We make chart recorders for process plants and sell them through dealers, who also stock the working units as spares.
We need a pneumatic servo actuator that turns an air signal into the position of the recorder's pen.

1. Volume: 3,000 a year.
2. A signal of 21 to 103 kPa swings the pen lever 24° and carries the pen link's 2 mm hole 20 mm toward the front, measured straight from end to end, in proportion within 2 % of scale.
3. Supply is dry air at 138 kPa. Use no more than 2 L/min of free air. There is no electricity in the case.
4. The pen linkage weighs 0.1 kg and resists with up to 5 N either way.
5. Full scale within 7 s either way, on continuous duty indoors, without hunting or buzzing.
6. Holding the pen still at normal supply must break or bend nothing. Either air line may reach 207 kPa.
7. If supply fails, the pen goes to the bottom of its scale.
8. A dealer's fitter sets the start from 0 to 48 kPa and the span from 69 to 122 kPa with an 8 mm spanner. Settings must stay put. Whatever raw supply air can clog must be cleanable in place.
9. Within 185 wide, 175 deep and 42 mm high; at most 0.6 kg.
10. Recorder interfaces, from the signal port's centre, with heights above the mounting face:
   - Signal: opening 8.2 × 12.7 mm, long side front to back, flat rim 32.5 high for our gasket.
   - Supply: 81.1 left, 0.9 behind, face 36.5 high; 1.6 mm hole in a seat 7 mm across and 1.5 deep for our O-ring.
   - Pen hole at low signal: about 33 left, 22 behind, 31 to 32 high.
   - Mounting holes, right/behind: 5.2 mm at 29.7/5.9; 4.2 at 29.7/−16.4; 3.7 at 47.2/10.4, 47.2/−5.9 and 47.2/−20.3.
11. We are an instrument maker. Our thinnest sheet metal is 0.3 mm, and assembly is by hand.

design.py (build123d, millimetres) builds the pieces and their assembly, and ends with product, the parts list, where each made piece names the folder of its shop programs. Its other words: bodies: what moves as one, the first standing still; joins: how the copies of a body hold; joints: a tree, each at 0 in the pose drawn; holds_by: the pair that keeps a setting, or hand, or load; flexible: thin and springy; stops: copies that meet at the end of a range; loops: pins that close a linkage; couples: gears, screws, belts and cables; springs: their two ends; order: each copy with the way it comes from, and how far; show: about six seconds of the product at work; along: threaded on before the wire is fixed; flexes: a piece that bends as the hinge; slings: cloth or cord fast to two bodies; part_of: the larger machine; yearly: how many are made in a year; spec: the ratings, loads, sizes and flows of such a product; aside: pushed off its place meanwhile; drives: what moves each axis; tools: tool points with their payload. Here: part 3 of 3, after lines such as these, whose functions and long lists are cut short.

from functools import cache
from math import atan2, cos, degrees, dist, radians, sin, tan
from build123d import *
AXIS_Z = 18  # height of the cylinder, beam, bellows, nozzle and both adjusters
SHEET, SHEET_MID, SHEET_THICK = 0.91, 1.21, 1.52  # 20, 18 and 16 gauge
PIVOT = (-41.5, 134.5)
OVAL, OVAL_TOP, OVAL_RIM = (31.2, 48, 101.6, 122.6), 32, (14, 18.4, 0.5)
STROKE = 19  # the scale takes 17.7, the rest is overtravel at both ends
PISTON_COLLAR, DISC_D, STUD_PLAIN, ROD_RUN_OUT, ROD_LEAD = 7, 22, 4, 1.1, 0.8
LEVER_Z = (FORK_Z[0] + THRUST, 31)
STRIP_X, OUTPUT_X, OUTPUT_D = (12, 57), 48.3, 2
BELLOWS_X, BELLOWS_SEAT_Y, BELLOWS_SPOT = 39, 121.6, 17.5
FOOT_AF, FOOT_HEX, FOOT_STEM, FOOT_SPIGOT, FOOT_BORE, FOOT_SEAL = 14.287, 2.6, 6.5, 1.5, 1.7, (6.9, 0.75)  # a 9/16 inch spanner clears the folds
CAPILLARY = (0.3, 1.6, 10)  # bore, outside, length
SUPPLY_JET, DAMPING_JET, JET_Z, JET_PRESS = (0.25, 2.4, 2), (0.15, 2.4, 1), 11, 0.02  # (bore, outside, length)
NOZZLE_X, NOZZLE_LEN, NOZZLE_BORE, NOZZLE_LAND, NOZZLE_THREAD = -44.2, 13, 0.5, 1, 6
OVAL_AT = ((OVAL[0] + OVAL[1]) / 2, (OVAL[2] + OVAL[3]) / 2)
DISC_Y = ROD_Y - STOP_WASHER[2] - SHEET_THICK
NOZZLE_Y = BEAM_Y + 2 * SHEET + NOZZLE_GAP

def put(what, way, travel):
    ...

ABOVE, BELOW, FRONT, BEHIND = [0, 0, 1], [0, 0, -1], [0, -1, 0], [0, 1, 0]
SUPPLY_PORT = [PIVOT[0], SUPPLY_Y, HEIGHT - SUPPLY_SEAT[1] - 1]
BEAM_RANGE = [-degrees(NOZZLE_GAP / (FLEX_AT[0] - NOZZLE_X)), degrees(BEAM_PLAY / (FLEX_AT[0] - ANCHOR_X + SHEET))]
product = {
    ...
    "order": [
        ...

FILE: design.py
        {"put": ["Feedback spring-1"], "path": [[0, -1.3, 0], [0, 0, 7], [0, 25, 0]]},  # one eye is threaded through the flapper, the other stretched over the stud
        {"group": "block", "steps": [{"put": ["Nozzle block-1"]}, put("Sealing ball-1", ABOVE, 5), put("Feed tube-1", FRONT, 8), put("Port O-ring-4", FRONT, 6)]},
        put("@block", BEHIND, 25),
        put("Block screw-1", BEHIND, 25),
        {"group": "nozzle", "steps": [{"put": ["Nozzle-1"]}, put("Nozzle O-ring-1", FRONT, 10), put("Port O-ring-5", FRONT, 6)]},
        put("@nozzle", BEHIND, 16),
    ],
    "show": [
        {"move": {"beam": BEAM_RANGE[0], "stroke": STROKE}, "seconds": 2.5},
        {"move": {"beam": 0, "stroke": STROKE / 2}, "seconds": 1.2},
        {"move": {"zero": -720, "span": -1440}, "seconds": 1},
        {"move": {"zero": 0, "span": 0, "stroke": 0}, "seconds": 1.5},
    ],
    "spec": {
        "grams": 500,
        "size": [167, 156, 36.5],
        "work": [{"drive": "stroke", "by": "fluid", "out": "lever", "travel": 24, "newtons": 5 * OUTPUT_X, "rated": 85}],
        "loads": [{"on": "Output strip-1", "newtons": 5, "way": BEHIND, "at": [PIVOT[0] + OUTPUT_X, PIVOT[1], LEVER_Z[1]]},
                  {"on": "Output strip-1", "newtons": 55, "way": BEHIND, "at": [PIVOT[0] + OUTPUT_X, PIVOT[1], LEVER_Z[1] + SHEET / 2]},  # the held pen
                  {"in": "Cylinder shell-1", "bar": 2.07}, {"in": "Bellows-1", "bar": 2.07}],
        "flows": [
            {"of": "air", "bar": 1.38, "in": SUPPLY_PORT, "out": [NOZZLE_X, NOZZLE_Y + 0.5, AXIS_Z], "bore": SUPPLY_JET[0]},
            {"of": "air", "bar": 1.38, "in": SUPPLY_PORT, "out": [0, DISC_Y + 1, AXIS_Z - DISC_D / 2 - 1.5], "bore": DAMPING_JET[0]},
            {"of": "air", "bar": 1.03, "in": [*OVAL_AT, OVAL_TOP - 1], "out": [BELLOWS_X, BELLOWS_SEAT_Y + FOOT_HEX + FOOT_SPIGOT + 0.5, AXIS_Z], "bore": CAPILLARY[0]},
        ],
    },
}
